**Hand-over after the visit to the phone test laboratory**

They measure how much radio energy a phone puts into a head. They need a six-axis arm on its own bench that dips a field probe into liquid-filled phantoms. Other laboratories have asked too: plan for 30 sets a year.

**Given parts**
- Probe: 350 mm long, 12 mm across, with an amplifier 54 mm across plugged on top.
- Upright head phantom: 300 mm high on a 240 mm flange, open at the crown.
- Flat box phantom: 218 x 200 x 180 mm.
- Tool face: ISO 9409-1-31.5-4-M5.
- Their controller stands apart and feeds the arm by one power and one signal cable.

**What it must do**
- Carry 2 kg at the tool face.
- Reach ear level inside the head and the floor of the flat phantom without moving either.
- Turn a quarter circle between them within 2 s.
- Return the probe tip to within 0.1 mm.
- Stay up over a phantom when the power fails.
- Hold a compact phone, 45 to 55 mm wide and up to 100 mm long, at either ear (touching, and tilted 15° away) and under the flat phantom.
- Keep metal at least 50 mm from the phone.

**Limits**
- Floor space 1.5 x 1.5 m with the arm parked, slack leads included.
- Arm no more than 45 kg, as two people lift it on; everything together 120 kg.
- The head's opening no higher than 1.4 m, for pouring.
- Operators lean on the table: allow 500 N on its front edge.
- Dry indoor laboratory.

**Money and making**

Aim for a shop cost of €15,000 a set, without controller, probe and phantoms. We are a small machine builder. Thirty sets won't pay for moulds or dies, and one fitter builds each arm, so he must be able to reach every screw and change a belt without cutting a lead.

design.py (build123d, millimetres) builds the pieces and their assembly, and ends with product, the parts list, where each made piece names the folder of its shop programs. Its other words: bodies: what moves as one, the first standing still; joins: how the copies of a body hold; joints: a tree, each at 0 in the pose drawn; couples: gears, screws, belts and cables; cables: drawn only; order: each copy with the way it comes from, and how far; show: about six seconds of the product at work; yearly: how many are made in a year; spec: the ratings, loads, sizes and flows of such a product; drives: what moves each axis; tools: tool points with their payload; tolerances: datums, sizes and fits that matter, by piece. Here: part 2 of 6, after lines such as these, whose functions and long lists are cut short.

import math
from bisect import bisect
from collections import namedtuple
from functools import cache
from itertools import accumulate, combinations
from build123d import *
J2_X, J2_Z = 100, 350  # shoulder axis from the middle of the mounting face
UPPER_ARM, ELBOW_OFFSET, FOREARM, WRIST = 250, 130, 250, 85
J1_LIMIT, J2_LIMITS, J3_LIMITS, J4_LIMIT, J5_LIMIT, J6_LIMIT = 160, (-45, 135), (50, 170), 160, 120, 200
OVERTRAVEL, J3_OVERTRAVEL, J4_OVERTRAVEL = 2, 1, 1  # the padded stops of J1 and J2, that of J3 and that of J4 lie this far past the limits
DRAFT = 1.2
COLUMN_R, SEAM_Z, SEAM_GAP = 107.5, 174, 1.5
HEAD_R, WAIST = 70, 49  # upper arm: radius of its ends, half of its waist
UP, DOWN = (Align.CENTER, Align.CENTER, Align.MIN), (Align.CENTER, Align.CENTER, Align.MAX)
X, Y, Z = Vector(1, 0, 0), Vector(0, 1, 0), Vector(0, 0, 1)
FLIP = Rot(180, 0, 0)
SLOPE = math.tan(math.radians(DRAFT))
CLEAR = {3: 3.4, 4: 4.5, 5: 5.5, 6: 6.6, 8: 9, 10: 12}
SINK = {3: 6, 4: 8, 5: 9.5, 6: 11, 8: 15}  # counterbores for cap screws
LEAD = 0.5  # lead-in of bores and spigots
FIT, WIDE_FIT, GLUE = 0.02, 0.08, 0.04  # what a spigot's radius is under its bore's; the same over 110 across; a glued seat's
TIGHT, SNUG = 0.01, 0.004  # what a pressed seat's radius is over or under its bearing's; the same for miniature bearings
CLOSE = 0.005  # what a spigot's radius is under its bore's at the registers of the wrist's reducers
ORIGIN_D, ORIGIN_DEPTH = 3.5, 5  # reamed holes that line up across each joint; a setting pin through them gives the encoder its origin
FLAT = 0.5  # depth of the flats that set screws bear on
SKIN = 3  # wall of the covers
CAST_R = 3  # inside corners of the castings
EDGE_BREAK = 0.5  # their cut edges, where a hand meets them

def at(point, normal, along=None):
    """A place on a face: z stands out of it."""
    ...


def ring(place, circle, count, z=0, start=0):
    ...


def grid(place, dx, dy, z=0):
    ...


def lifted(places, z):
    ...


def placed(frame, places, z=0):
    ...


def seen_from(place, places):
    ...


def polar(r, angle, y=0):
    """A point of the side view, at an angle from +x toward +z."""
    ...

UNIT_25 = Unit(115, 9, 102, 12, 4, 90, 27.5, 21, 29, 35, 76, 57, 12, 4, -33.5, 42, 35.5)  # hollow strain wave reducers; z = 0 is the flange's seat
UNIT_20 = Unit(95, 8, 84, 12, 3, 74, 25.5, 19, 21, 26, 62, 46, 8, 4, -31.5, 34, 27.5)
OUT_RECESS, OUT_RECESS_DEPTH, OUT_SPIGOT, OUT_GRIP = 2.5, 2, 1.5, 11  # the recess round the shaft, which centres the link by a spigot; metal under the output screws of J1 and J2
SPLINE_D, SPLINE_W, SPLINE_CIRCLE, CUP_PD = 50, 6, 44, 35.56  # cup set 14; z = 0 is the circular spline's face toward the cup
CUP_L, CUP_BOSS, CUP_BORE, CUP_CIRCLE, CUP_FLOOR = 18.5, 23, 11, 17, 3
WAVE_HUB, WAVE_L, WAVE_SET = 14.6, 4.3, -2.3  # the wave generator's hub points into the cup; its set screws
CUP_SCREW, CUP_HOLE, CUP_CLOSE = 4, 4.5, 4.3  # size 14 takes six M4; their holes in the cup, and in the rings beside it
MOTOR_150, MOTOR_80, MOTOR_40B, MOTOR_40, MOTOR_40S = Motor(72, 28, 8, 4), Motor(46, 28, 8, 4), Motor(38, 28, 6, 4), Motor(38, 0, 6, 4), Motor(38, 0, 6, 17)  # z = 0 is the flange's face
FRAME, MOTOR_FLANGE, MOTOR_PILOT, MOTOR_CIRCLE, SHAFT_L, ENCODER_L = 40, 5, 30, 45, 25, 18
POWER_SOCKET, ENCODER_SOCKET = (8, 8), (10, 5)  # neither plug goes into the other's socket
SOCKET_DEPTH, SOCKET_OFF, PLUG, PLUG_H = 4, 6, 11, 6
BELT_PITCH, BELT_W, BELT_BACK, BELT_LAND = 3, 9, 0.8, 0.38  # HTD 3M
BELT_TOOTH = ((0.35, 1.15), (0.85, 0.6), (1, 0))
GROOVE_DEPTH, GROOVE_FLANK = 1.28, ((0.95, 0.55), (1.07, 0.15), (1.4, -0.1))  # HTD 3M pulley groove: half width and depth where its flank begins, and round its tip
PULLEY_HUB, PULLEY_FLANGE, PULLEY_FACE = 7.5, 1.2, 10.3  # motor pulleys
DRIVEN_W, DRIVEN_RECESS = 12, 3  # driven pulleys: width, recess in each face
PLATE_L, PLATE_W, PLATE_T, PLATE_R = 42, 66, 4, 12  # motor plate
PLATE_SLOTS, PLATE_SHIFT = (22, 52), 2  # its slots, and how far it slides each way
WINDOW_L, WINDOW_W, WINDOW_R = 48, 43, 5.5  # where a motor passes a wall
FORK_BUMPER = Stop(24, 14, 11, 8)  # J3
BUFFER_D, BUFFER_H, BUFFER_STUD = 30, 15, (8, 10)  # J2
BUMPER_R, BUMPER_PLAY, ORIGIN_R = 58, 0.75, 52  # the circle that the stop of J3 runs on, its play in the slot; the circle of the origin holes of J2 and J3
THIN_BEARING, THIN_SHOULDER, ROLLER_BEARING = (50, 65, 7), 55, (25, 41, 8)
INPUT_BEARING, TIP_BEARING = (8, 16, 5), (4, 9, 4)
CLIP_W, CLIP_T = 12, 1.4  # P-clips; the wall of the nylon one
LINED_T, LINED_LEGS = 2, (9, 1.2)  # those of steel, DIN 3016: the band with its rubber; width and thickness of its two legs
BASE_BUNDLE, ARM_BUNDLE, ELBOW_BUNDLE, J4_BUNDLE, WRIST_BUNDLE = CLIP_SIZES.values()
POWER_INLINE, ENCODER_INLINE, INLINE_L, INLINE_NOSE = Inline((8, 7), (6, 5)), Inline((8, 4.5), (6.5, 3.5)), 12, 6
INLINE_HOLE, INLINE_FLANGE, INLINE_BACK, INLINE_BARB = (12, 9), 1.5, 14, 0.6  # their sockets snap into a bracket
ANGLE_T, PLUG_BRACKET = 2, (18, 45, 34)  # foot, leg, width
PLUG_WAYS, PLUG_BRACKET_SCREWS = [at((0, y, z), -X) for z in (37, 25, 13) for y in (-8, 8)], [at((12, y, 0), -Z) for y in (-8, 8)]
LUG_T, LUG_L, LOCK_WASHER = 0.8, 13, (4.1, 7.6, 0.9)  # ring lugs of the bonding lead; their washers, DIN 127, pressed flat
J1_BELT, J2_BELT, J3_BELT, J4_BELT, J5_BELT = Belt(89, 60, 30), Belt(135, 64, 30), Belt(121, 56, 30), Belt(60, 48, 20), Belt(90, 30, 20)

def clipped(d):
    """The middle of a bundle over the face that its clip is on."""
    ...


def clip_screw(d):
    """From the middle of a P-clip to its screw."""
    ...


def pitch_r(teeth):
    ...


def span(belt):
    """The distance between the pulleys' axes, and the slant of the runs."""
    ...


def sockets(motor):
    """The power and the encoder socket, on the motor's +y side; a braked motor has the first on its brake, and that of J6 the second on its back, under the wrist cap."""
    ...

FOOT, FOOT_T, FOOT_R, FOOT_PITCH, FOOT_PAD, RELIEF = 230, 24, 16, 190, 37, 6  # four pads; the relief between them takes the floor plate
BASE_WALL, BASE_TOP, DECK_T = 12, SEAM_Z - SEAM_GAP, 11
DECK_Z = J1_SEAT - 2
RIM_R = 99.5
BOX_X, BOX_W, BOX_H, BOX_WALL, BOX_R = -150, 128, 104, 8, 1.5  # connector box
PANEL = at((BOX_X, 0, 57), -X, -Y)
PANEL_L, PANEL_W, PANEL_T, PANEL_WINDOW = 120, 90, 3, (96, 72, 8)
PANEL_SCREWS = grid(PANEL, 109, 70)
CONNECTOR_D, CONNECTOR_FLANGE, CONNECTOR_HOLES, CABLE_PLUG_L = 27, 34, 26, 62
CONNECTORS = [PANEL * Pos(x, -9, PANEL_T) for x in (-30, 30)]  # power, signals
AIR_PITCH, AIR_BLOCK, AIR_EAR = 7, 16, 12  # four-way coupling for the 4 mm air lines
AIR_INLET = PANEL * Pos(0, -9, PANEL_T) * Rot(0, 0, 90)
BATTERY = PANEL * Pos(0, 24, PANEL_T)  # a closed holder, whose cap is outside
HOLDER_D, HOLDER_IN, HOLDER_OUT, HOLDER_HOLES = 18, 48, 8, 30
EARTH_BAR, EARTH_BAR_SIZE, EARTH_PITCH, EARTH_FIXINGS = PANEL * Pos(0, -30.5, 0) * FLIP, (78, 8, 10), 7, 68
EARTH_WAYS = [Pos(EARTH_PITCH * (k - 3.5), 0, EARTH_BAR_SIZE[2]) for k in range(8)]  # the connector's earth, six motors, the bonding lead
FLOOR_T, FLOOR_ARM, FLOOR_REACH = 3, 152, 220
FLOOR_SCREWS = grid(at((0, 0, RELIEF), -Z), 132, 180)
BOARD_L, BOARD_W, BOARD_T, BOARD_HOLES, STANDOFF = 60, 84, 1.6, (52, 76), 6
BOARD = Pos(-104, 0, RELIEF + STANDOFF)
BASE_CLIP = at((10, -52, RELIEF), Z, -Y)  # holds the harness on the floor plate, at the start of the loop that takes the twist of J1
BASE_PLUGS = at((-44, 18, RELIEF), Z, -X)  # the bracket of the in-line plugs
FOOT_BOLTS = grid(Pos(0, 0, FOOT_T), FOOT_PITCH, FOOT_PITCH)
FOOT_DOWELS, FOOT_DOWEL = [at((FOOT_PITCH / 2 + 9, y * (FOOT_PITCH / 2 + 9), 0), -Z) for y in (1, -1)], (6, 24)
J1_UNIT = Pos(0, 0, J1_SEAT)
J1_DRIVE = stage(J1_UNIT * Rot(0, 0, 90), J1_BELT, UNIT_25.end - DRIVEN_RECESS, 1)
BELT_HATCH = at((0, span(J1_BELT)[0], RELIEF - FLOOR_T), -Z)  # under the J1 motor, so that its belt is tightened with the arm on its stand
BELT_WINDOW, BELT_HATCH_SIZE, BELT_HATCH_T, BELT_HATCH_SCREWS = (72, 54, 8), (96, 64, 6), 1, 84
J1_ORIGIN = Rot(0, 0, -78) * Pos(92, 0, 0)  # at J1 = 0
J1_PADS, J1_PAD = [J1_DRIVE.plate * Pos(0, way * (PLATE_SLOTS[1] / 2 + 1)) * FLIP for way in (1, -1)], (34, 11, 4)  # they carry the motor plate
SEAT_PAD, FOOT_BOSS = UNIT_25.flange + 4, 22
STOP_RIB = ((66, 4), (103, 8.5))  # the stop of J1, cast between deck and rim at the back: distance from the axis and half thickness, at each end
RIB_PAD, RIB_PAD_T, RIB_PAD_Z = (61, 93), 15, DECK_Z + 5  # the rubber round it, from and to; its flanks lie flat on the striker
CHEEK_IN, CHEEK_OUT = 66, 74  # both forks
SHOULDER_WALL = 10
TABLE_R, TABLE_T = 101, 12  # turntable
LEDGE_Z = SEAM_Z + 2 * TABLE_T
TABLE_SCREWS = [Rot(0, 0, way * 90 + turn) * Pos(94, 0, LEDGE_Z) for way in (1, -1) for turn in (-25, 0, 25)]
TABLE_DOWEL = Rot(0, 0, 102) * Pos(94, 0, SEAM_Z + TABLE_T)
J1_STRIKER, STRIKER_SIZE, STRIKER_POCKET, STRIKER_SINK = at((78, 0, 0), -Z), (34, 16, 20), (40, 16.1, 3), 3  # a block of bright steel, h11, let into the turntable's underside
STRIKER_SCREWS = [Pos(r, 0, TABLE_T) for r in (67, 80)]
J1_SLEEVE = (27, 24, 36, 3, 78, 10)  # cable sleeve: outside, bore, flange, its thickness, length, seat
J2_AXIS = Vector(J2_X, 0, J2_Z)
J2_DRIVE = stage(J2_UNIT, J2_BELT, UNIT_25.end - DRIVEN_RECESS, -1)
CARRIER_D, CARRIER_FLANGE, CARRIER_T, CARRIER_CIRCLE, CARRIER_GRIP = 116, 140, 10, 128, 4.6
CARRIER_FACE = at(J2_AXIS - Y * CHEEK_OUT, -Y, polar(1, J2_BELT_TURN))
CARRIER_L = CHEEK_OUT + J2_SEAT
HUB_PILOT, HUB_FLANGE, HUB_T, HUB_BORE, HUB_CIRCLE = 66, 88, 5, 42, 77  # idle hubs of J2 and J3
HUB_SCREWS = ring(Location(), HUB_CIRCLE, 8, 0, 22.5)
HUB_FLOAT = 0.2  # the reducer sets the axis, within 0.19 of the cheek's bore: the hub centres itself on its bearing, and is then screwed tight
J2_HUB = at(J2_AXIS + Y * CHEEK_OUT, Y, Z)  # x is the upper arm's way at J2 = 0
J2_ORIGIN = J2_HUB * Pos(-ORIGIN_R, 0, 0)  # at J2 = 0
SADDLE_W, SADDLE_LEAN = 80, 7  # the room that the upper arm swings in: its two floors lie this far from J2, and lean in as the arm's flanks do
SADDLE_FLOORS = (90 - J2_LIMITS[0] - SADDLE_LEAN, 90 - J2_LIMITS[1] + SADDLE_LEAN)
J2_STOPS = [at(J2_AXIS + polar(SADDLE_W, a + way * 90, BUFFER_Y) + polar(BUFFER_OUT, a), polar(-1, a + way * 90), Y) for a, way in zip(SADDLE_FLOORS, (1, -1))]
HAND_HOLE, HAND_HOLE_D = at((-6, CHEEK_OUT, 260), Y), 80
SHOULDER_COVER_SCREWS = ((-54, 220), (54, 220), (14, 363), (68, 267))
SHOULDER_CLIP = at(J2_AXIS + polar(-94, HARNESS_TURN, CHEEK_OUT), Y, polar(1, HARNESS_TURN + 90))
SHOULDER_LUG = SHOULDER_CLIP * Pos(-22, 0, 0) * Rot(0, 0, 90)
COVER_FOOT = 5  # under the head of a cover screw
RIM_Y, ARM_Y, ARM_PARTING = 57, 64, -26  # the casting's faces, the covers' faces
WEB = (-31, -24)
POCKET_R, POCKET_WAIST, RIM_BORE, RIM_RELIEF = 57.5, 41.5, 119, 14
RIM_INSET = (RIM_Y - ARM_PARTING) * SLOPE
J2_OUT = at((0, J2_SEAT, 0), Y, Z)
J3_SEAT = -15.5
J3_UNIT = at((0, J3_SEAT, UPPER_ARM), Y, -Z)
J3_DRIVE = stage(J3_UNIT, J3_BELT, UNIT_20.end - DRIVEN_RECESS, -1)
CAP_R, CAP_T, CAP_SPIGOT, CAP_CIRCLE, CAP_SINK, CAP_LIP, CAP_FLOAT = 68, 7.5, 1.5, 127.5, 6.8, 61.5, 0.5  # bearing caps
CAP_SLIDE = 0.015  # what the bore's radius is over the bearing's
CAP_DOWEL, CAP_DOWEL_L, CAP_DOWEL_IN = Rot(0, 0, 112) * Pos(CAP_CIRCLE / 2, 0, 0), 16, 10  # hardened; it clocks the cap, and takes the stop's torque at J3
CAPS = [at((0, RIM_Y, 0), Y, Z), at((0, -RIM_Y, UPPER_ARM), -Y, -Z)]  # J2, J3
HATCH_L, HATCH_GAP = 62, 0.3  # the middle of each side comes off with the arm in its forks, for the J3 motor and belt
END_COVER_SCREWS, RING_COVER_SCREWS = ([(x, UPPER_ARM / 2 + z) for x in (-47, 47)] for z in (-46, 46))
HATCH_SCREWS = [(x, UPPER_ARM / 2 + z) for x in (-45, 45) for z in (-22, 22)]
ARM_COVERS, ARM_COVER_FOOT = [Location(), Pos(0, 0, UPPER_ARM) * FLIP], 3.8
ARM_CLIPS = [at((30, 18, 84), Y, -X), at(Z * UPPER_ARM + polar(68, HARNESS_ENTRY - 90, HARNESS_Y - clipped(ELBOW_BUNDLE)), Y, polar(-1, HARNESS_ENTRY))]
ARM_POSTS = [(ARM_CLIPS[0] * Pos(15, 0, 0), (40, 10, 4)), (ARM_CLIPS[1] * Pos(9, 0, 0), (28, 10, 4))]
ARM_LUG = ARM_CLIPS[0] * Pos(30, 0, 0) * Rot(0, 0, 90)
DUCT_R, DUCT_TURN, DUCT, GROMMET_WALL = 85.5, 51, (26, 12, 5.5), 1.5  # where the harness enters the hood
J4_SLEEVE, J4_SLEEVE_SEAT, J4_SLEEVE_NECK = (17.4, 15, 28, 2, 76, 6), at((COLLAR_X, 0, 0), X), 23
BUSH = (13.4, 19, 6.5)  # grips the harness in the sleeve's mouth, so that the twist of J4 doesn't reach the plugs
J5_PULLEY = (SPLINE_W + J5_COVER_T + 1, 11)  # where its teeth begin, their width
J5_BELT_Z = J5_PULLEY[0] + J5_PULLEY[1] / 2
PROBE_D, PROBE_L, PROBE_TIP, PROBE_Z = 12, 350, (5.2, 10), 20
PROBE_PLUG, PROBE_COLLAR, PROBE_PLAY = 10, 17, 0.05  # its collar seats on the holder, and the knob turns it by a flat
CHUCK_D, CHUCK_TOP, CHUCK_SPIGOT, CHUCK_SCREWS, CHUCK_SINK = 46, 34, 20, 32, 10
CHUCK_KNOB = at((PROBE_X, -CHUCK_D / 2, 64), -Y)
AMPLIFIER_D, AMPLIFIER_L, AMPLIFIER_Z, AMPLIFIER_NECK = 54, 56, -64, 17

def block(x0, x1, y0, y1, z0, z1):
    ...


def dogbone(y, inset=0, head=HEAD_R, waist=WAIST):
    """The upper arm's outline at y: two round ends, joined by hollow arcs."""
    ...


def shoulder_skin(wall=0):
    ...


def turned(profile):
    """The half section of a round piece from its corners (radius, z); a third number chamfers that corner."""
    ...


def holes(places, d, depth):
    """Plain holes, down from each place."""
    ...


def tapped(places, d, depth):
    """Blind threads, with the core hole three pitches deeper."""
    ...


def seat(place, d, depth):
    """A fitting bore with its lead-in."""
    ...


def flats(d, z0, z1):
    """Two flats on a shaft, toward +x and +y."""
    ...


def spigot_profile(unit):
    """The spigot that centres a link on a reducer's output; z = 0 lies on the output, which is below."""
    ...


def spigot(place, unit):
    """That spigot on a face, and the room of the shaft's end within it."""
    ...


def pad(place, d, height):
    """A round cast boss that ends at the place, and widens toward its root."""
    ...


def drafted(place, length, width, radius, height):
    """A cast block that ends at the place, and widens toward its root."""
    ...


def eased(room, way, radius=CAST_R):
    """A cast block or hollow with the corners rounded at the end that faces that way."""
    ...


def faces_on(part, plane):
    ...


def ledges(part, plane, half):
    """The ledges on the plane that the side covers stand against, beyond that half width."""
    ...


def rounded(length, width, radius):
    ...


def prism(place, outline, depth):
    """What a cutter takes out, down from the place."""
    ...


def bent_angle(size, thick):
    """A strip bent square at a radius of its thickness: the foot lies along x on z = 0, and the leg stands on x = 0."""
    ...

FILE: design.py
@cache
def make_flexspline():
    r, t, low, boss = 0.4965 * CUP_PD, 0.43, -CUP_L, CUP_BOSS / 2
    with BuildPart() as cup:
        revolve(turned([(CUP_BORE / 2, low), (boss, low), (boss, low + t), (r - 4 * t, low + t), (r - t / 2, low + 4.5 * t), (r - t / 2, -t), (r, 0), (r, SPLINE_W), (r - 1.5 * t, SPLINE_W), (r - 1.5 * t, low + 5 * t),
                        (r - 4.5 * t, low + 2 * t), (boss, low + 2 * t), (boss, low + CUP_FLOOR), (CUP_BORE / 2, low + CUP_FLOOR)]), Axis.Z)
        holes(ring(Location(), CUP_CIRCLE, 6, low + CUP_FLOOR), CUP_HOLE, CUP_FLOOR)
    return cup.part


WAVE_SET_SCREWS = [at(way * (7 - FLAT) + Z * WAVE_SET, way) for way in (X, Y)]


@cache
def make_wave_generator():
    """The Oldham coupling between hub and cam is drawn solid"""
    top, race = SPLINE_W - 0.3, 0.41 * CUP_PD
    with BuildPart() as plug:
        revolve(turned([(MOTOR_40.shaft / 2, -WAVE_L), (WAVE_HUB / 2, -WAVE_L), (WAVE_HUB / 2, 0), (0.475 * CUP_PD, 0, LEAD), (0.475 * CUP_PD, top), (race + 1, top), (race + 1, top / 2), (race - 1, top / 2), (race - 1, top), (MOTOR_40.shaft / 2, top)]), Axis.Z)
        holes(lifted(WAVE_SET_SCREWS, 1 + FLAT), 3, 6)
    return plug.part


def motor_section(z):
    """The square frame, with its corners relieved for the screws."""
    with BuildSketch(Plane.XY.offset(z)) as outline:
        Rectangle(FRAME, FRAME)
        with GridLocations(FRAME + 1, FRAME + 1, 2, 2):
            RectangleRounded(16, 16, 3, mode=Mode.SUBTRACT)
    return outline.sketch


def keyed(place, size, depth, grow=0):
    """A rectangle with one corner cut off, so that a plug goes in one way."""
    u, v = (side / 2 + grow for side in size)
    return prism(place, Wire.make_polygon([(-u, -v), (u, -v), (u, v - 2), (u - 2, v), (-u, v)]), depth)


@cache
def make_motor_stator(motor):
    with BuildPart() as stator:
        extrude(Face(rounded(FRAME, FRAME, 4)), amount=MOTOR_FLANGE, dir=-Z)
        extrude(motor_section(-MOTOR_FLANGE), amount=MOTOR_FLANGE - motor.stator)
        revolve(turned([(0, 0), (MOTOR_PILOT / 2 - CLOSE, 0), (MOTOR_PILOT / 2 - CLOSE, 2.5, LEAD), (0, 2.5)]), Axis.Z)
        holes(ring(Location(), MOTOR_CIRCLE, 4, 0, 45), CLEAR[3], MOTOR_FLANGE)
        holes([Pos(0, 0, 2.5)], motor.shaft + 0.1, motor.stator + 2.5)
        holes([Pos(0, 0, -7)], 23, motor.stator - 13)  # air gap
        if not motor.brake:
            add(keyed(sockets(motor)[0], POWER_SOCKET, SOCKET_DEPTH), mode=Mode.SUBTRACT)
    return stator.part


@cache
def make_motor_rotor(motor):
    """Shaft, magnets, brake disc and code disc."""
    r, tail = motor.shaft / 2, -motor.stator - motor.brake
    disc = [(r, tail + 16), (14, tail + 16), (14, tail + 19), (r, tail + 19)] if motor.brake else []
    with BuildPart() as rotor:
        revolve(turned([(0, tail - 7), (12, tail - 7), (12, tail - 5), (r, tail - 5), *disc, (r, 6.3 - motor.stator), (11, 6.3 - motor.stator), (11, -7.3), (r, -7.3), (r, SHAFT_L, 0.3), (0, SHAFT_L)]), Axis.Z)
        flats(motor.shaft, motor.flats, SHAFT_L)
    return rotor.part


@cache
def make_motor_brake(motor):
    with BuildPart() as brake:
        extrude(motor_section(-motor.stator), amount=-motor.brake)
        holes([Pos(0, 0, -motor.stator)], motor.shaft + 1, motor.brake)
        holes([Pos(0, 0, 19.3 - motor.stator - motor.brake)], 29, 3.6)  # between armature and plate
        add(keyed(sockets(motor)[0], POWER_SOCKET, SOCKET_DEPTH), mode=Mode.SUBTRACT)
    return brake.part


@cache
def make_motor_encoder(motor):
    front = -motor.stator - motor.brake
    with BuildPart() as encoder:
        extrude(motor_section(front), amount=-ENCODER_L)
        holes([Pos(0, 0, front)], 27, 10)
        add(keyed(sockets(motor)[1], ENCODER_SOCKET, SOCKET_DEPTH), mode=Mode.SUBTRACT)
    return encoder.part


@cache
def make_plug(socket):
    with BuildPart() as plug:
        extrude(Face(rounded(PLUG, PLUG, 1.5)), amount=PLUG_H, dir=Z)
        add(keyed(Location(), socket, SOCKET_DEPTH - 0.3, 2 * TIGHT))
    return plug.part


@cache
def make_inline_plug(kind):
    with BuildPart() as plug:
        extrude(Face(rounded(*kind.body, 1.5)), amount=INLINE_L, dir=Z)
        add(keyed(Location(), kind.nose, INLINE_NOSE - 0.3, 2 * TIGHT))
    return plug.part


@cache
def make_inline_socket(kind):
    """Its flange lies on the bracket at z = 0, and its two ears spring out behind it."""
    wide, high = (size - 0.1 for size in INLINE_HOLE)
    root, tip = wide / 2 - 1.8, INLINE_HOLE[0] / 2 + INLINE_BARB
    with BuildPart() as socket:
        Box(wide + 2, high, INLINE_FLANGE, align=UP)
        Box(wide, high, ANGLE_T - 0.5, align=DOWN)
        Box(2 * root, high, INLINE_BACK, align=DOWN)
        with BuildSketch(Plane.XZ) as ear:
            Polygon((root - 0.8, -INLINE_BACK), (root, -INLINE_BACK), (tip, -ANGLE_T), (tip - 0.8, -ANGLE_T), align=None)
            mirror(ear.sketch_local, Plane.YZ)
        extrude(amount=2.5, both=True)
        add(keyed(Pos(0, 0, INLINE_FLANGE), kind.nose, INLINE_NOSE), mode=Mode.SUBTRACT)
    return socket.part


def toothed(teeth, z):
    """A pulley's section at z."""
    tip = pitch_r(teeth) - BELT_LAND
    left, right = ([(-depth, way * half) for half, depth in GROOVE_FLANK] for way in (1, -1))
    groove = Face(Wire([Edge.make_three_point_arc(right[0], (-GROOVE_DEPTH, 0), left[0]), *Wire.make_polygon([*left, *right[::-1]], close=False).edges()]))
    with BuildSketch(Plane.XY.offset(z)) as wheel:
        Circle(tip)
        with PolarLocations(tip, teeth):
            add(groove, mode=Mode.SUBTRACT)
    return wheel.sketch


MOTOR_PULLEYS = {30: (8, 20, 32, 4, 5), 20: (6, 14, 23, 3, 3)}  # teeth: bore, hub, flange, set screw and its length


def pulley_set_screws(teeth):
    bore, _, _, _, length = MOTOR_PULLEYS[teeth]
    return [at(way * (bore / 2 - FLAT + length) + Z * PULLEY_HUB / 2, way) for way in (X, Y)]


@cache
def make_motor_pulley(teeth):
    bore, hub, flange, screw, length = MOTOR_PULLEYS[teeth]
    with BuildPart() as pulley:
        Cylinder(hub / 2, PULLEY_HUB, align=UP)
        with Locations((0, 0, PULLEY_HUB), (0, 0, PULLEY_HUB + PULLEY_FLANGE + PULLEY_FACE)):
            Cylinder(flange / 2, PULLEY_FLANGE, align=UP)
        extrude(toothed(teeth, PULLEY_HUB + PULLEY_FLANGE), amount=PULLEY_FACE)
        Hole(bore / 2)
        holes(lifted(pulley_set_screws(teeth), 2 + FLAT), screw, length + 3)
    return pulley.part


def driven_profile(unit, r):
    low, web = DRIVEN_RECESS - DRIVEN_W, 2 * DRIVEN_RECESS - DRIVEN_W
    heads = unit.end_circle / 2 + 3.25
    return [(r, low), (r, DRIVEN_RECESS), (unit.end_d / 2, DRIVEN_RECESS, LEAD), (unit.end_d / 2, 0), (unit.bore / 2, 0), (unit.bore / 2, web), (heads, web), (heads, low)]


@cache
def make_driven_pulley(unit, teeth):
    """A stock pulley, which its supplier bores and drills; z = 0 lies on the reducer's input."""
    with BuildPart() as pulley:
        revolve(turned(driven_profile(unit, pitch_r(teeth))), Axis.Z)
        extrude(toothed(teeth, DRIVEN_RECESS), amount=-DRIVEN_W, mode=Mode.INTERSECT)
        holes(ring(Location(), unit.end_circle, 6), CLEAR[3], DRIVEN_W)
    return pulley.part


J5_SET_L = 6
J5_SET_SCREWS = [at(way * (INPUT_BEARING[0] / 2 - FLAT + J5_SET_L) + Z * J5_BELT_Z, way) for way in (X, Y)]


def make_wrist_pulley():
    """Without a hub: its set screws go in through the toothed rim."""
    with BuildPart() as pulley:
        extrude(toothed(J5_BELT.driven, J5_PULLEY[0]), amount=J5_PULLEY[1])
        holes([Pos(0, 0, sum(J5_PULLEY))], INPUT_BEARING[0], J5_PULLEY[1])
        holes(lifted(J5_SET_SCREWS, 5), 3, J5_SET_L + 6)
    return pulley.part


def on_belt(belt, s, h):
    """The point s along the loop, from the top of the driven pulley, and h outside the pitch line."""
    (centres, a), r1, r2 = span(belt), pitch_r(belt.driven), pitch_r(belt.driver)
    run, wrap = centres * math.cos(a), r2 * (math.pi - 2 * a)
    if s < run:
        return (r1 + h) * math.sin(a) + s * math.cos(a), (r1 + h) * math.cos(a) - s * math.sin(a)
    if s < run + wrap:
        t = math.pi / 2 - a - (s - run) / r2
        return centres + (r2 + h) * math.cos(t), (r2 + h) * math.sin(t)
    if (s := s - run - wrap) < run:
        return centres + (r2 + h) * math.sin(a) - s * math.cos(a), -(r2 + h) * math.cos(a) - s * math.sin(a)
    t = a - math.pi / 2 - (s - run) / r1
    return (r1 + h) * math.cos(t), (r1 + h) * math.sin(t)


def make_belt(belt):
    tooth = [(-u, depth) for u, depth in BELT_TOOTH[::-1]] + list(BELT_TOOTH)
    inside = [on_belt(belt, (k + 0.5) * BELT_PITCH + u, -BELT_LAND - depth) for k in range(belt.teeth) for u, depth in tooth]
    (centres, a), r1, r2 = span(belt), pitch_r(belt.driven) + BELT_BACK, pitch_r(belt.driver) + BELT_BACK
    (x1, y1), (x2, y2) = (r1 * math.sin(a), r1 * math.cos(a)), (centres + r2 * math.sin(a), r2 * math.cos(a))
    with BuildPart() as loop:
        with BuildLine() as back:
            Line((x1, y1), (x2, y2))
            ThreePointArc((x2, y2), (centres + r2, 0), (x2, -y2))
            Line((x2, -y2), (x1, -y1))
            ThreePointArc((x1, -y1), (-r1, 0), (x1, y1))
        extrude(Pos(0, 0, -BELT_W / 2) * Face(back.wire(), [Wire.make_polygon(inside)]), amount=BELT_W, dir=Z)
    return loop.part


@cache
def make_race(size, outer, rolling=True):
    """A ring of a bearing, with the track of its balls if these are drawn. The seals are left out"""
    bore, outside, width = size
    pitch, ball = (bore + outside) / 4, (outside - bore) / 4
    split = bore / 2 + 0.33 * (outside - bore) / 2
    r0, r1 = ((pitch + 0.3 * ball, outside / 2) if outer else (bore / 2, pitch - 0.3 * ball)) if rolling else ((split + 0.1, outside / 2) if outer else (bore / 2, split))
    with BuildPart() as race:
        revolve(turned([(r0, 0, 0.2), (r1, 0, 0.2), (r1, width, 0.2), (r0, width, 0.2)]), Axis.Z)
        if rolling:
            with Locations((0, 0, width / 2)):
                Torus(pitch, 0.52 * ball, mode=Mode.SUBTRACT)
    return race.part


@cache
def make_balls(size):
    bore, outside, width = size
    pitch, ball = (bore + outside) / 4, (outside - bore) / 4
    with BuildPart() as balls:
        revolve(turned([(pitch + side * 0.175 * ball, width / 2 + rise * ball) for side, rise in ((-1, -0.2), (1, -0.2), (1, 0.6), (-1, 0.6))]), Axis.Z)  # cage
        with Locations(*ring(Location(), 2 * pitch, 28, width / 2)):
            Sphere(ball / 2)
    return balls.part


def make_crossed_roller_ring(outer):
    """The row of rollers is drawn as a ridge on the inner ring."""
    (bore, outside, width), pitch, half = ROLLER_BEARING, 16.35, 2.12
    mid, gap = width / 2, 0.25 if outer else -0.25
    track = [(pitch + gap, 0), (pitch + gap, mid - half), *([] if outer else [(pitch, mid - half)]), (pitch + half + max(gap, 0), mid), *([] if outer else [(pitch, mid + half)]), (pitch + gap, mid + half), (pitch + gap, width)]
    r = outside / 2 if outer else bore / 2
    with BuildPart() as race:
        revolve(turned([*track, (r, width, 0.4), (r, 0, 0.4)]), Axis.Z)
    return race.part


def make_lip_seal(size):
    bore, outside, width = size
    with BuildPart() as seal:
        revolve(turned([(outside / 2, 0, 0.3), (outside / 2, width), (bore / 2 + 1, width), (bore / 2 - 0.05, 1.2), (bore / 2 + 0.7, 0.8), (bore / 2 + 1.7, width - 1), (outside / 2 - 1, width - 1), (outside / 2 - 1, 0)]), Axis.Z)
    return seal.part


@cache
def make_bumper(stop):
    """Urethane on a steel bush, which the screw's head bears on."""
    d, high, foot, screw = stop
    with BuildPart() as bumper:
        revolve(turned([(CLEAR[screw] / 2, 0), (d / 2, 0), (d / 2, high, 0.6), (SINK[screw] / 2, high), (SINK[screw] / 2, foot), (CLEAR[screw] / 2, foot)]), Axis.Z)
    return bumper.part


@cache
def make_buffer():
    """Urethane, bonded to a steel disc with a stud."""
    d, length = BUFFER_STUD
    with BuildPart() as buffer:
        revolve(turned([(0, -length), (d / 2, -length, 0.12 * d), (d / 2, 0), (BUFFER_D / 2, 0), (BUFFER_D / 2, BUFFER_H, 2), (0, BUFFER_H)]), Axis.Z)
    return buffer.part


@cache
def make_lined_clip(d):
    """The bundle runs along y."""
    band, legs = LINED_LEGS
    with BuildPart() as clip:
        Box(d / 2 + 13, band, legs, align=(Align.MIN, Align.CENTER, Align.MIN))
        with Locations(at((0, 0, clipped(d)), Y)):
            Cylinder(clipped(d), CLIP_W)
            Cylinder(d / 2, CLIP_W, mode=Mode.SUBTRACT)
        holes([clip_screw(d) * Pos(0, 0, legs)], CLEAR[4], legs)
    return clip.part


@cache
def make_clip(d):
    """The bundle runs along y."""
    with BuildPart() as clip:
        with BuildSketch(Plane.XZ):
            with Locations((0, d / 2 + CLIP_T)):
                Circle(d / 2 + CLIP_T)
            Rectangle(d / 2 + 13, 2 * CLIP_T, align=(Align.MIN, Align.MIN))
            with Locations((0, d / 2 + CLIP_T)):
                Circle(d / 2, mode=Mode.SUBTRACT)
        extrude(amount=CLIP_W / 2, both=True)
        holes([clip_screw(d) * Pos(0, 0, 2 * CLIP_T)], CLEAR[4], 2 * CLIP_T)
    return clip.part


def make_grommet():
    """Lines the duct in the elbow's cheek; z = 0 lies on the cheek."""
    grown = lambda by: rounded(DUCT[0] + 2 * by, DUCT[1] + 2 * by, DUCT[2] + by)
    with BuildPart() as grommet:
        extrude(Face(grown(0.1)), amount=CHEEK_OUT - CHEEK_IN - 0.2, dir=-Z)
        extrude(Face(grown(1)), amount=GROMMET_WALL, dir=Z)
        add(prism(Pos(0, 0, GROMMET_WALL), grown(-GROMMET_WALL), CHEEK_OUT), mode=Mode.SUBTRACT)
        fillet(grommet.faces().sort_by(Axis.Z)[-1].inner_wires()[0].edges(), 1)
    return grommet.part


def make_harness_bush():
    """Slit along one side, and drawn as squeezed round the harness."""
    bore, outside, length = BUSH
    with BuildPart() as bush:
        revolve(turned([(bore / 2, -length, LEAD), (outside / 2 + 0.15, -length, LEAD), (outside / 2 + 0.15, 0), (bore / 2, 0, 1.5)]), Axis.Z)
    return bush.part


@cache
def make_lug():
    """Its barrel points along x."""
    with BuildPart() as lug:
        with BuildSketch():
            Circle(4)
            Rectangle(LUG_L - 1, 3, align=(Align.MIN, Align.CENTER))
        extrude(amount=LUG_T)
        with Locations(at((LUG_L, 0, 2.2), X)):
            Cylinder(2, 7, align=DOWN)
        holes([Pos(0, 0, LUG_T)], 4.3, LUG_T)
    return lug.part


def make_earth_bar():
    """Each conductor has a way and a clamping screw of its own."""
    _, wide, high = EARTH_BAR_SIZE
    with BuildPart() as bar:
        Box(*EARTH_BAR_SIZE, align=UP)
        holes(EARTH_WAYS, 3, high - 2)
        holes([way * at((0, wide / 2, -high / 2), Y) for way in EARTH_WAYS], 3.5, 0.5)
        holes(ring(Location(), EARTH_FIXINGS, 2, high), 4, high)
    return bar.part


def connector_keys(keys):
    return [Rot(0, 0, turn) * Pos(0, CONNECTOR_D / 2 - 2.5, 5) for turn in keys]


def make_connector(keys):
    """Flanged panel plug with two keys; z = 0 lies on the panel."""
    with BuildPart() as plug:
        extrude(Face(rounded(CONNECTOR_FLANGE, CONNECTOR_FLANGE, 4)), amount=3, dir=Z)
        revolve(turned([(0, -14), (CONNECTOR_D / 2 - 0.3, -14, 1), (CONNECTOR_D / 2 - 0.3, 18, 1), (CONNECTOR_D / 2 - 2.3, 18), (CONNECTOR_D / 2 - 2.3, 5), (0, 5)]), Axis.Z)
        with Locations(*connector_keys(keys)):
            Box(2, 2.4, 11, align=UP)
        holes(grid(Location(), CONNECTOR_HOLES, CONNECTOR_HOLES, 3), CLEAR[3], 3)
    return plug.part


def make_air_inlet():
    with BuildPart() as coupling:
        extrude(Face(rounded(2 * AIR_EAR + 8, AIR_BLOCK + 2, 3)), amount=3, dir=Z)
        Box(AIR_BLOCK, AIR_BLOCK, 2 * AIR_BLOCK)
        holes(grid(Location(), AIR_PITCH, AIR_PITCH, AIR_BLOCK), 4.1, 2 * AIR_BLOCK)
        holes(ring(Location(), 2 * AIR_EAR, 2, 3), CLEAR[3], 3)
    return coupling.part


def make_air_outlet():
    with BuildPart() as coupling:
        Box(AIR_BLOCK, AIR_BLOCK, AIR_BLOCK, align=UP)
        with Locations((AIR_EAR - 1, 0, 0)):
            Box(AIR_EAR - 2, 8, 3, align=UP)
        holes(grid(at((0, AIR_BLOCK / 2, AIR_BLOCK / 2), Y), AIR_PITCH, AIR_PITCH), 4.1, AIR_BLOCK)
        holes([Pos(AIR_EAR, 0, 3)], CLEAR[3], 3)
    return coupling.part


CELL_D, CELL_L = 14.3, 50.3  # AA
CELL = Pos(0, 0, 4 - HOLDER_IN)


def make_cell_holder():
    """An insulating tube through the panel; z = 0 lies on the panel."""
    with BuildPart() as holder:
        extrude(Face(rounded(HOLDER_HOLES + 8, HOLDER_D + 2, 4)), amount=3, dir=Z)
        revolve(turned([(0, -HOLDER_IN), (HOLDER_D / 2, -HOLDER_IN, 1), (HOLDER_D / 2, HOLDER_OUT, LEAD), (0, HOLDER_OUT)]), Axis.Z)
        holes([Pos(0, 0, HOLDER_OUT)], CELL_D + 0.5, HOLDER_OUT - CELL.position.Z)
        holes(ring(Location(), HOLDER_HOLES, 2, 3), CLEAR[3], 3)
    return holder.part


def make_cell_cap():
    """With the sprung contact of the cell's plus pole."""
    r, pole = HOLDER_D / 2 - 2 * TIGHT, CELL.position.Z + CELL_L
    with BuildPart() as cap:
        revolve(turned([(0, pole), (2.5, pole), (2.5, HOLDER_OUT), (r, HOLDER_OUT), (r, 3.5), (r + 2, 3.5), (r + 2, HOLDER_OUT + 4, 1), (0, HOLDER_OUT + 4)]), Axis.Z)
        with Locations((0, 0, HOLDER_OUT + 4)):
            Box(12, 2, 1.5, align=DOWN, mode=Mode.SUBTRACT)  # for a coin
    return cap.part


def make_cell():
    with BuildPart() as cell:
        revolve(turned([(0, 0), (CELL_D / 2, 0, LEAD), (CELL_D / 2, CELL_L - 1.2, LEAD), (2.5, CELL_L - 1.2), (2.5, CELL_L), (0, CELL_L)]), Axis.Z)
    return cell.part


def make_probe():
    (d, length), shank = PROBE_TIP, (PROBE_D - PROBE_PLAY) / 2
    with BuildPart() as probe:
        revolve(turned([(0, 0), (PROBE_D / 2, 0, LEAD), (PROBE_D / 2, PROBE_PLUG), (shank, PROBE_PLUG), (shank, PROBE_L - 2.5 * length), (d / 2, PROBE_L - length), (d / 2, PROBE_L, 1), (0, PROBE_L)]), Axis.Z)
        with Locations((0, 0, PROBE_PLUG)):
            Cylinder(PROBE_COLLAR / 2, CHUCK_TOP - PROBE_Z - PROBE_PLUG, align=UP)
        with Locations((0, -PROBE_D / 2, CHUCK_KNOB.position.Z - PROBE_Z)):
            Box(PROBE_D, 2 * FLAT, 10, mode=Mode.SUBTRACT)
    return probe.part


def make_amplifier():
    plug = PROBE_Z - AMPLIFIER_Z
    with BuildPart() as can:
        revolve(turned([(0, 0), (AMPLIFIER_D / 2, 0, 2), (AMPLIFIER_D / 2, AMPLIFIER_L, 3), (AMPLIFIER_NECK / 2, AMPLIFIER_L), (AMPLIFIER_NECK / 2, plug + PROBE_PLUG, LEAD), (PROBE_D / 2 - TIGHT, plug + PROBE_PLUG), (PROBE_D / 2 - TIGHT, plug), (0, plug)]), Axis.Z)
        with Locations(at((0, 0, 16), X)):
            Cylinder(5, AMPLIFIER_D / 2 + 14, align=UP)  # optical socket
    return can.part


@cache
def make_knob(d, stud, length):
    """Three-lobed clamping knob; its stud points down from z = 0."""
    with BuildPart() as knob:
        with BuildSketch(Plane.XY.offset(d / 4)) as grip:
            RegularPolygon(0.72 * d, 3, rotation=-90)
            fillet(grip.vertices(), 0.2 * d)
        extrude(amount=0.3 * d)
        chamfer(knob.faces().sort_by(Axis.Z)[-1].edges(), d / 20)
        revolve(turned([(0, -length), (stud / 2, -length, 0.12 * stud), (stud / 2, 0), (stud + 1, 0), (stud + 1, d / 4), (0, d / 4)]), Axis.Z)
    return knob.part


@cache
def make_thumb_screw(size):
    """Its knurl is drawn plain"""
    d, high, length = size
    with BuildPart() as screw:
        revolve(turned([(0, -length), (3, -length, 0.7), (3, 0), (d / 2, 0, LEAD), (d / 2, high, 1), (0, high)]), Axis.Z)
    return screw.part


# ================================================================ pieces that several joints share
@cache
def make_motor_plate():
    with BuildPart() as plate:
        with BuildSketch():
            RectangleRounded(PLATE_L, PLATE_W, PLATE_R)
            Circle(MOTOR_PILOT / 2 + 0.1, mode=Mode.SUBTRACT)
            with GridLocations(*PLATE_SLOTS, 2, 2):
                SlotCenterToCenter(2 * PLATE_SHIFT, CLEAR[4], mode=Mode.SUBTRACT)
        extrude(amount=PLATE_T)
        holes(ring(Location(), MOTOR_CIRCLE, 4, PLATE_T, 45), 3, PLATE_T)
    return plate.part


@cache
def make_plug_bracket():
    """One in the base and one under the rear cover, where the harness parts for the belts of J1 and J4."""
    with BuildPart() as bracket:
        add(bent_angle(PLUG_BRACKET, ANGLE_T))
        with Locations(*PLUG_WAYS):
            Box(*INLINE_HOLE, ANGLE_T, align=DOWN, mode=Mode.SUBTRACT)
        holes(PLUG_BRACKET_SCREWS, 3, ANGLE_T)
    return bracket.part


def j1_sleeve_profile():
    outside, bore, flange, thick, length, grip = J1_SLEEVE
    return [(outside / 2 - 0.2, -length), (outside / 2 - 0.2, -grip - 1), (outside / 2 - GLUE, -grip), (outside / 2 - GLUE, 0), (flange / 2, 0), (flange / 2, thick, LEAD), (bore / 2, thick, 1), (bore / 2, -length, 0.4)]


def j4_sleeve_profile():
    (outside, bore, flange, thick, length, grip), neck, (_, mouth, deep) = J4_SLEEVE, J4_SLEEVE_NECK / 2 - GLUE, BUSH
    return [(outside / 2 - 0.2, -length), (outside / 2 - 0.2, -grip), (neck, -grip, LEAD), (neck, 0), (flange / 2, 0), (flange / 2, thick, LEAD), (mouth / 2, thick, LEAD), (mouth / 2, thick - deep), (bore / 2, thick - deep), (bore / 2, -length, 0.4)]


def make_sleeve(profile):
    """Keeps the harness off a reducer's spinning shaft."""
    with BuildPart() as sleeve:
        revolve(turned(profile), Axis.Z)
    return sleeve.part


CAP_PROFILE = [(RIM_BORE / 2 - FIT, -CAP_SPIGOT, LEAD), (RIM_BORE / 2 - FIT, 0), (CAP_R, 0), (CAP_R, CAP_T, LEAD), (THIN_BEARING[1] / 2 + CAP_SLIDE, CAP_T, LEAD), (THIN_BEARING[1] / 2 + CAP_SLIDE, -CAP_FLOAT),
               (CAP_LIP / 2, -CAP_FLOAT), (CAP_LIP / 2, -CAP_SPIGOT)]
CAP_SCREWS = [Rot(0, 0, a) * Pos(CAP_CIRCLE / 2, 0, 0) for a in (80, 145, 215, 280)]
CAP_STOP = Pos(BUMPER_R, 0, CAP_T)
CAP_NOTCHES, CAP_NOTCH = ring(Location(), UNIT_25.out_circle, UNIT_25.out_count), 7.5  # the J2 output screws pass the lip here


@cache
def make_bearing_cap():
    """The idle bearing floats in it, as the reducer locates the link; the lip keeps it from creeping off its hub."""
    with BuildPart() as cap:
        revolve(turned(CAP_PROFILE), Axis.Z)
        with Locations(*lifted(CAP_SCREWS, CAP_T)):
            CounterSinkHole(CLEAR[3] / 2, CAP_SINK / 2, counter_sink_angle=90)
        holes([CAP_STOP], FORK_BUMPER.screw, CAP_T + CAP_SPIGOT)
        holes([CAP_DOWEL * Pos(0, 0, CAP_T)], 5.1, CAP_T)
        holes([Pos(-ORIGIN_R, 0, CAP_T)], ORIGIN_D, ORIGIN_DEPTH)
        holes(CAP_NOTCHES, CAP_NOTCH, CAP_SPIGOT)
    return cap.part


HUB_REACH = CHEEK_OUT - RIM_Y - CAP_T + THIN_BEARING[2] + LEAD
HUB_PROFILE = [(THIN_BEARING[0] / 2 + TIGHT, -HUB_REACH, LEAD), (THIN_BEARING[0] / 2 + TIGHT, THIN_BEARING[2] - HUB_REACH), (THIN_SHOULDER / 2, THIN_BEARING[2] - HUB_REACH), (THIN_SHOULDER / 2, CHEEK_IN - CHEEK_OUT), (HUB_PILOT / 2 - HUB_FLOAT, CHEEK_IN - CHEEK_OUT, LEAD),
               (HUB_PILOT / 2 - HUB_FLOAT, 0), (HUB_FLANGE / 2, 0), (HUB_FLANGE / 2, HUB_T, LEAD), (HUB_BORE / 2, HUB_T, 3), (HUB_BORE / 2, -HUB_REACH, 1)]


@cache
def make_idle_hub():
    with BuildPart() as hub:
        revolve(turned(HUB_PROFILE), Axis.Z)
        holes(lifted(HUB_SCREWS, HUB_T), CLEAR[4], HUB_T)
    return hub.part


def cover_screws(spots, y):
    return [at((x, y, z), Y * math.copysign(1, y)) for x, z in spots]


def shell(skin, room, keep, places, d):
    """A cover: the wall between skin and room that lies within keep, with a sunk boss for each screw."""
    with BuildPart() as bosses:
        with Locations(*places):
            Cylinder(SINK[d] / 2 + 2.4, 60, align=UP)
    with BuildPart() as cover:
        add(skin & keep)
        add(room - bosses.part, mode=Mode.SUBTRACT)
        holes(lifted(places, 60 + COVER_FOOT), SINK[d] + 0.5, 60)
        holes(lifted(places, COVER_FOOT), CLEAR[d] + 0.2, COVER_FOOT)
    return cover.part


# ================================================================ base
BOX_L = -BOX_X - 60


def cone(r, z0, z1):
    """A cast round with radius r at its top; it widens downward."""
    return Solid.make_cone(r + (z1 - z0) * SLOPE, r, z1 - z0, Plane((0, 0, z0)))


def stop_rib(z):
    """The section of the J1 stop at z."""
    (r0, nose), (r1, root) = STOP_RIB
    grow = (BASE_TOP - z) * SLOPE
    with BuildSketch() as rib:
        Polygon((grow - r0, nose + grow), (-r1, root + grow), (-r1, -root - grow), (grow - r0, -nose - grow), align=None)
        fillet(rib.vertices().group_by(Axis.X)[-1], CAST_R + grow)
    return rib.sketch


def well_outline(z):
    """The well between deck and rim at z, round the stop."""
    rib = stop_rib(z)
    with BuildSketch() as well:
        Circle(RIM_R - (BASE_TOP - z) * SLOPE)
        add(rib, mode=Mode.SUBTRACT)
        fillet(well.vertices().group_by(Axis.X)[0], CAST_R + 1 + (z - DECK_Z) * SLOPE)
    return Pos(0, 0, z) * well.wire()

def base_body(stock=0):
    """The outside of the casting, with stock on the faces that are machined."""
    with BuildPart() as base:
        add(drafted(Pos(0, 0, FOOT_T - 1.5), FOOT - 1, FOOT - 1, FOOT_R, FOOT_T - 1.5 - RELIEF))
        add(cone(COLUMN_R - stock * SLOPE, RELIEF + 1, BASE_TOP + stock))
        fillet(base.edges(Select.NEW), CAST_R)
        add(eased(drafted(Pos(BOX_X - 2.5 + BOX_L / 2, 0, BOX_H), BOX_L, BOX_W, 2, BOX_H - RELIEF), Z, BOX_R))
        for corner in grid(at((0, 0, -stock), -Z), FOOT - FOOT_PAD - 2, FOOT - FOOT_PAD - 2):
            add(drafted(corner, FOOT_PAD - 2, FOOT_PAD - 2, 12, RELIEF + stock))
        with Locations(*FOOT_BOLTS):  # the bosses slope at 45 degrees, so that facing them leaves no square edge
            Cone(FOOT_BOSS / 2 + 2, FOOT_BOSS / 2, 2, align=DOWN)
            if stock:
                Cone(FOOT_BOSS / 2, FOOT_BOSS / 2 - stock * SLOPE, stock, align=UP)
        add(eased(Solid.make_loft([well_outline(z) for z in (DECK_Z, BASE_TOP + stock)], ruled=True), -Z), mode=Mode.SUBTRACT)
        pad(J1_UNIT * Pos(0, 0, stock), SEAT_PAD, 3 + stock)
    return base.part


def base_room(stock=0):
    """Inside the column and the connector box."""
    under = DECK_Z - DECK_T
    with BuildPart() as room:
        add(eased(cone(COLUMN_R - BASE_WALL, RELIEF, under), Z))
        add(eased(drafted(Pos(BOX_X + BOX_WALL + BOX_L / 2, 0, BOX_H - BOX_WALL), BOX_L, BOX_W - 2 * BOX_WALL, 6, BOX_H - BOX_WALL - RELIEF), Z))
        for place in J1_PADS:
            add(drafted(place * Pos(12, 0, -4), 62, 12, 4, under - place.position.Z - 4), mode=Mode.SUBTRACT)  # rib
            add(drafted(place * Pos(0, 0, stock), *J1_PAD, 5 + stock), mode=Mode.SUBTRACT)
    return room.part


def box_end():
    """What is left of the connector box's end when it is faced and its edges are broken."""
    high = BOX_H - RELIEF
    with BuildPart() as end:
        with BuildSketch(Plane((BOX_X + 2 * EDGE_BREAK, 0, RELIEF + high / 2), x_dir=-Y, z_dir=-X)) as outline:
            Trapezoid(BOX_W + 2 * high * SLOPE, high, 90 - DRAFT)
            fillet(outline.vertices().group_by(Axis.Y)[-1], BOX_R)
            offset(amount=EDGE_BREAK, kind=Kind.INTERSECTION)
        extrude(amount=2 * EDGE_BREAK, taper=45)
    return end.part


def make_base():
    with BuildPart() as base:
        add(base_body())
        add(base_room(), mode=Mode.SUBTRACT)
        add(block(BOX_X + 2 * EDGE_BREAK, BOX_X - 10, -BOX_W, BOX_W, 0, BOX_H + 1) - box_end(), mode=Mode.SUBTRACT)
        chamfer(faces_on(base.part, Plane.XY.offset(BASE_TOP))[0].outer_wire().edges(), EDGE_BREAK)
        add(prism(PANEL, rounded(*PANEL_WINDOW), BOX_WALL + 2), mode=Mode.SUBTRACT)
        holes(PANEL_SCREWS, 4, BOX_WALL + 2)
        seat(J1_UNIT, UNIT_25.body, DECK_T + 2)
        holes(ring(J1_UNIT, UNIT_25.circle, UNIT_25.count, 0, 15), 4, DECK_T + 2)
        tapped(grid(J1_DRIVE.plate * FLIP, *PLATE_SLOTS), 4, 10)
        holes(FOOT_BOLTS, CLEAR[8], FOOT_T)
        holes(FOOT_DOWELS, FOOT_DOWEL[0], 10)
        holes([J1_ORIGIN * Pos(0, 0, DECK_Z)], ORIGIN_D, ORIGIN_DEPTH)
        tapped(FLOOR_SCREWS, 4, 9)
    return base.part


def make_rib_pad():
    """Glued round the stop of J1, and pressed against it by the striker from either side."""
    turn, rib = math.radians(180 - J1_LIMIT - OVERTRAVEL), stop_rib(RIB_PAD_Z)
    flank = [(-r, r * math.tan(turn) - STRIKER_SIZE[1] / 2 / math.cos(turn)) for r in RIB_PAD]
    with BuildPart() as rubber:
        with BuildSketch() as outline:
            Polygon(*flank, *((x, -y) for x, y in flank[::-1]), align=None)
            fillet(outline.vertices(), 2)
            add(rib, mode=Mode.SUBTRACT)
        extrude(amount=RIB_PAD_T)
    return rubber.part


def make_floor_plate():
    hatch = Pos(0, BELT_HATCH.position.Y, FLOOR_T)
    top = lambda places: [Pos(p.position.X, p.position.Y, FLOOR_T) for p in places]
    with BuildPart() as plate:
        with BuildSketch() as outline:
            Rectangle(FLOOR_ARM, FLOOR_REACH)
            Rectangle(FLOOR_REACH, FLOOR_ARM)
            Rectangle(-BOX_X - 2, BOX_W - 4, align=(Align.MAX, Align.CENTER))
            fillet(outline.vertices(), 4)
        extrude(amount=FLOOR_T)
        holes(top(FLOOR_SCREWS), CLEAR[4], FLOOR_T)
        holes(top(placed(BASE_PLUGS, PLUG_BRACKET_SCREWS)), CLEAR[3], FLOOR_T)
        holes(top([BASE_CLIP * clip_screw(BASE_BUNDLE)]), 4, FLOOR_T)
        holes(top(grid(BOARD, *BOARD_HOLES)) + ring(hatch, BELT_HATCH_SCREWS, 2), 3, FLOOR_T)
        add(prism(hatch, rounded(*BELT_WINDOW), FLOOR_T), mode=Mode.SUBTRACT)
    return plate.part


def make_belt_hatch():
    with BuildPart() as plate:
        extrude(Face(rounded(*BELT_HATCH_SIZE)), amount=BELT_HATCH_T, dir=Z)
        holes(ring(Location(), BELT_HATCH_SCREWS, 2, BELT_HATCH_T), CLEAR[3], BELT_HATCH_T)
    return plate.part


def on_panel(places):
    """Places in the connector plate's own coordinates, on its outer face."""
    return [Pos(*tuple((PANEL.inverse() * p).position)[:2], PANEL_T) for p in places]


CONNECTOR_SCREWS = [p for c in CONNECTORS for p in grid(c, CONNECTOR_HOLES, CONNECTOR_HOLES, 3)] + ring(AIR_INLET, 2 * AIR_EAR, 2, 3)
HOLDER_SCREWS = ring(BATTERY, HOLDER_HOLES, 2, 3)
EARTH_SCREWS = ring(EARTH_BAR * FLIP, EARTH_FIXINGS, 2, PANEL_T)


def make_connector_plate():
    with BuildPart() as plate:
        extrude(Face(rounded(PANEL_L, PANEL_W, 5)), amount=PANEL_T, dir=Z)
        holes(on_panel(PANEL_SCREWS + EARTH_SCREWS), CLEAR[4], PANEL_T)
        holes(on_panel(CONNECTORS), CONNECTOR_D, PANEL_T)
        add(prism(on_panel([AIR_INLET])[0], rounded(AIR_BLOCK + 1.5, AIR_BLOCK + 1.5, 1), PANEL_T), mode=Mode.SUBTRACT)
        holes(on_panel(CONNECTOR_SCREWS + HOLDER_SCREWS), 3, PANEL_T)
        holes(on_panel([BATTERY]), HOLDER_D + 0.5, PANEL_T)
    return plate.part


def make_battery_board():
    with BuildPart() as board:
        Box(BOARD_L, BOARD_W, BOARD_T, align=UP)
        holes(grid(Location(), *BOARD_HOLES, BOARD_T), 3.2, BOARD_T)
    return board.part


# ================================================================ shoulder
TABLE = Pos(0, 0, SEAM_Z)
TABLE_PROFILE = [(TABLE_R - WIDE_FIT, 0, LEAD), (TABLE_R - WIDE_FIT, TABLE_T, LEAD), (J1_SLEEVE[0] / 2, TABLE_T, LEAD), (J1_SLEEVE[0] / 2, TABLE_T - J1_SLEEVE[5]), (UNIT_25.shaft / 2 + 0.5, TABLE_T - J1_SLEEVE[5]), *spigot_profile(UNIT_25)]


def make_turntable():
    top = lambda places: [Pos(p.position.X, p.position.Y, TABLE_T) for p in places]
    with BuildPart() as table:
        revolve(turned(TABLE_PROFILE), Axis.Z)
        with Locations(*ring(Location(), UNIT_25.out_circle, UNIT_25.out_count, TABLE_T)):
            CounterBoreHole(CLEAR[4] / 2, SINK[4] / 2, TABLE_T - OUT_GRIP, TABLE_T)
        holes(top(TABLE_SCREWS), 6, TABLE_T)
        add(prism(J1_STRIKER, rounded(*STRIKER_POCKET), STRIKER_SINK), mode=Mode.SUBTRACT)
        holes(STRIKER_SCREWS, CLEAR[6], TABLE_T)
        holes(top([TABLE_DOWEL]), 5 - 2 * TIGHT, 7)
        holes(top([J1_ORIGIN]), ORIGIN_D, TABLE_T)
    return table.part


STRIKER_SEAT = J1_STRIKER * Pos(0, 0, -STRIKER_SINK)


def make_striker():
    """Its pocket takes the blow, and its two screws the tilt."""
    with BuildPart() as striker:
        Box(*STRIKER_SIZE, align=UP)
        holes(seen_from(STRIKER_SEAT, STRIKER_SCREWS), 6, TABLE_T + STRIKER_SIZE[2])
    return striker.part


def saddle_outline(grow, y):
    back, front = SADDLE_FLOORS
    flank = lambda a, way: J2_AXIS + polar(SADDLE_W + grow, a + way * 90, y) + polar(125, a)
    apex = (SADDLE_W + grow) / math.sin(math.radians(back - front) / 2)
    return [J2_AXIS + polar(-apex, (back + front) / 2, y), flank(back, 1), *(J2_AXIS + polar(125, a, y) for a in (100, 45, -10)), flank(front, -1)]


def saddle(grow, half):
    """The room between the cheeks that the upper arm swings through."""
    with BuildPart() as room:
        extrude(Face(Wire.make_polygon(saddle_outline(grow, half))), amount=2 * half, dir=-Y)
    return room.part


def shoulder_room():
    with BuildPart() as room:
        add(shoulder_skin(SHOULDER_WALL) & block(-200, J2_X + 5, -CHEEK_IN, CHEEK_IN, LEDGE_Z, J2_Z + 20))
        add(saddle(SHOULDER_WALL, CHEEK_OUT), mode=Mode.SUBTRACT)
        add(Solid.make_cylinder(TABLE_R - 13, 2 * TABLE_T + 6, Plane((0, 0, SEAM_Z - 1))) & block(-200, 200, -CHEEK_IN, CHEEK_IN, 0, 300))
    return room.part


def make_shoulder():
    wall = CHEEK_OUT - CHEEK_IN
    with BuildPart() as shoulder:
        add(shoulder_skin())
        for way in (1, -1):  # the cheeks are faced down to a ledge
            add(block(-200, 300, way * CHEEK_OUT, way * 200, LEDGE_Z, 500), mode=Mode.SUBTRACT)
        chamfer(ledges(shoulder.part, Plane.XY.offset(LEDGE_Z), CHEEK_OUT).edges().filter_by(GeomType.BSPLINE), EDGE_BREAK)
        add(saddle(0, CHEEK_IN), mode=Mode.SUBTRACT)
        add(shoulder_room(), mode=Mode.SUBTRACT)
        seat(TABLE * FLIP, 2 * TABLE_R, TABLE_T)
        holes(TABLE_SCREWS, CLEAR[6], TABLE_T)
        holes([TABLE_DOWEL * FLIP], 5.1, 7)
        holes([J1_ORIGIN * Pos(0, 0, LEDGE_Z)], CLEAR[4], TABLE_T)
        seat(CARRIER_FACE, CARRIER_D, wall)
        holes(ring(CARRIER_FACE, CARRIER_CIRCLE, 8, 0, 22.5), 5, wall)
        add(prism(J2_DRIVE.motor, rounded(WINDOW_L, WINDOW_W, WINDOW_R), wall), mode=Mode.SUBTRACT)
        holes(grid(J2_DRIVE.motor, *PLATE_SLOTS), 4, wall)
        seat(J2_HUB, HUB_PILOT, wall)
        holes(placed(J2_HUB, HUB_SCREWS) + [SHOULDER_CLIP * clip_screw(BASE_BUNDLE), SHOULDER_LUG], 4, wall)
        holes([J2_ORIGIN], ORIGIN_D, wall)
        holes(J2_STOPS, BUFFER_STUD[0], SHOULDER_WALL)
        holes([HAND_HOLE], HAND_HOLE_D, wall)
        for y in (CHEEK_OUT, -CHEEK_OUT):
            tapped(cover_screws(SHOULDER_COVER_SCREWS, y), 4, wall)
    return shoulder.part


@cache
def make_near_shoulder_cover():
    return shell(shoulder_skin(), shoulder_skin(SKIN), block(-200, 300, -CHEEK_OUT, -200, LEDGE_Z + 0.5, 500), cover_screws(SHOULDER_COVER_SCREWS, -CHEEK_OUT), 4)


def make_far_shoulder_cover():
    return mirror(make_near_shoulder_cover(), Plane.XZ)


CARRIER_PROFILE = [(CARRIER_D / 2 - WIDE_FIT, -CARRIER_L, LEAD), (CARRIER_D / 2 - WIDE_FIT, 0), (CARRIER_FLANGE / 2, 0), (CARRIER_FLANGE / 2, CARRIER_T, LEAD), (UNIT_25.body / 2, CARRIER_T, LEAD), (UNIT_25.body / 2, -CARRIER_L, LEAD)]


def make_carrier():
    """Holds the J2 reducer inside the upper arm's end; z = 0 lies on the cheek."""
    with BuildPart() as carrier:
        revolve(turned(CARRIER_PROFILE), Axis.Z)
        with Locations(*ring(Location(), CARRIER_CIRCLE, 8, CARRIER_T, 22.5)):
            CounterBoreHole(CLEAR[5] / 2, SINK[5] / 2, CARRIER_T - CARRIER_GRIP, CARRIER_T)
        tapped(ring(Pos(0, 0, -CARRIER_L) * FLIP, UNIT_25.circle, UNIT_25.count), 4, 10)
    return carrier.part


# ================================================================ upper arm
J2_FACE, J2_BACK = J2_OUT * Pos(0, 0, UNIT_25.face) * FLIP, J2_OUT * Pos(0, 0, UNIT_25.face + OUT_GRIP)
J3_PADS = [J3_DRIVE.motor * Pos(0, way * (PLATE_SLOTS[1] / 2 + 1), 0) for way in (1, -1)]


def upper_arm_body(stock=0):
    """The casting: a rim round a web, with stock on the faces that are machined."""
    face = RIM_Y + stock
    with BuildPart() as arm:
        for y in (face, -face):
            loft([Face(dogbone(ARM_PARTING)), Face(dogbone(y, abs(y - ARM_PARTING) * SLOPE))], ruled=True)
        for way, floor in zip((-1, 1), WEB):
            add(eased(Solid.make_loft([dogbone(y, (RIM_Y - way * y) * SLOPE, POCKET_R, POCKET_WAIST) for y in (floor, way * face)], ruled=True), Y * -way), mode=Mode.SUBTRACT)
        proud = stock + OUT_SPIGOT * bool(stock)  # the spigot is milled from the boss
        pad(J2_FACE * Pos(0, 0, proud), UNIT_25.out + 10, 4 + proud)
        pad(J2_BACK * Pos(0, 0, stock), UNIT_25.out_circle + 14, 3 + stock)
        pad(J3_UNIT * Pos(0, 0, stock), UNIT_20.flange + 3, 10 + stock)
        for place in J3_PADS:
            add(drafted(place * Pos(0, 0, stock), PLATE_L, 14, 4, 4 + stock))
        for place, size in ARM_POSTS:
            add(drafted(place * Pos(0, 0, stock), *size, place.position.Y - WEB[1] + 1 + stock))
    return arm.part


def make_upper_arm():
    with BuildPart() as arm:
        add(upper_arm_body())
        spigot(J2_FACE, UNIT_25)
        holes([J2_BACK], UNIT_25.shaft + 1, OUT_GRIP)
        holes(ring(J2_BACK, UNIT_25.out_circle, UNIT_25.out_count), CLEAR[4], OUT_GRIP)
        holes([at((0, -RIM_Y, 0), -Y)], RIM_BORE, RIM_RELIEF)  # room for the reducer's flange
        seat(J3_UNIT, UNIT_20.body, J3_SEAT - WEB[0])
        tapped(ring(J3_UNIT, UNIT_20.circle, UNIT_20.count), 3, 10)
        add(prism(J3_DRIVE.motor, rounded(WINDOW_L, WINDOW_W, WINDOW_R), 10), mode=Mode.SUBTRACT)
        holes(grid(J3_DRIVE.motor, *PLATE_SLOTS), 4, 10)
        tapped([ARM_CLIPS[0] * clip_screw(ARM_BUNDLE), ARM_CLIPS[1] * clip_screw(ELBOW_BUNDLE), ARM_LUG], 4, 9)
        for cap in CAPS:
            seat(cap, RIM_BORE, CAP_SPIGOT + 0.5)
            tapped([cap * p for p in CAP_SCREWS], 3, 8)
            holes([cap * CAP_DOWEL], 5 - 2 * TIGHT, CAP_DOWEL_IN)
        for y in (RIM_Y, -RIM_Y):
            tapped(cover_screws(END_COVER_SCREWS + HATCH_SCREWS + RING_COVER_SCREWS, y), 3, 8)
    return arm.part


def upper_arm_side(z0, z1, spots):
    """A length of the far side's cover, which is a ring round J3 and has a hollow end beside the cap of J2. The near side's is the same, turned over."""
    places = cover_screws(spots, RIM_Y)
    with BuildPart() as cover:
        loft([Face(dogbone(y, RIM_INSET + inset)) for y, inset in ((RIM_Y, 0), (RIM_Y + 3, 0), (ARM_Y - 1.5, 1), (ARM_Y, 2.5))], ruled=True)
        with BuildPart(mode=Mode.SUBTRACT):
            extrude(Face(dogbone(RIM_Y, 0, POCKET_R - 1, POCKET_WAIST - 1)), amount=ARM_Y - SKIN - RIM_Y, dir=Y)
            holes([at((0, ARM_Y, 0), Y)], 2 * (CAP_R + 1 + SKIN), ARM_Y)
        add(block(-HEAD_R, HEAD_R, 0, ARM_Y + 1, z0, z1), mode=Mode.INTERSECT)
        holes([at((0, ARM_Y, 0), Y)], 2 * (CAP_R + 1), ARM_Y)
        holes([at((0, ARM_Y, UPPER_ARM), Y)], RIM_BORE + 1, ARM_Y)
        for place in lifted(places, ARM_Y - RIM_Y):  # the heads lie in notches that open outward
            add(prism(place * Pos(math.copysign(3, place.position.X), 0), rounded(SINK[3] + 6.5, SINK[3] + 0.5, 3), ARM_Y - RIM_Y - ARM_COVER_FOOT), mode=Mode.SUBTRACT)
        holes(lifted(places, ARM_Y - RIM_Y), CLEAR[3] + 0.2, ARM_Y - RIM_Y)
    return cover.part


@cache
def make_upper_arm_end_cover():
    return upper_arm_side(42, (UPPER_ARM - HATCH_L) / 2 - HATCH_GAP, END_COVER_SCREWS)


@cache
def make_upper_arm_hatch():
    return upper_arm_side((UPPER_ARM - HATCH_L) / 2, (UPPER_ARM + HATCH_L) / 2, HATCH_SCREWS)


@cache
def make_upper_arm_cover():
    return upper_arm_side((UPPER_ARM + HATCH_L) / 2 + HATCH_GAP, UPPER_ARM + HEAD_R, RING_COVER_SCREWS)
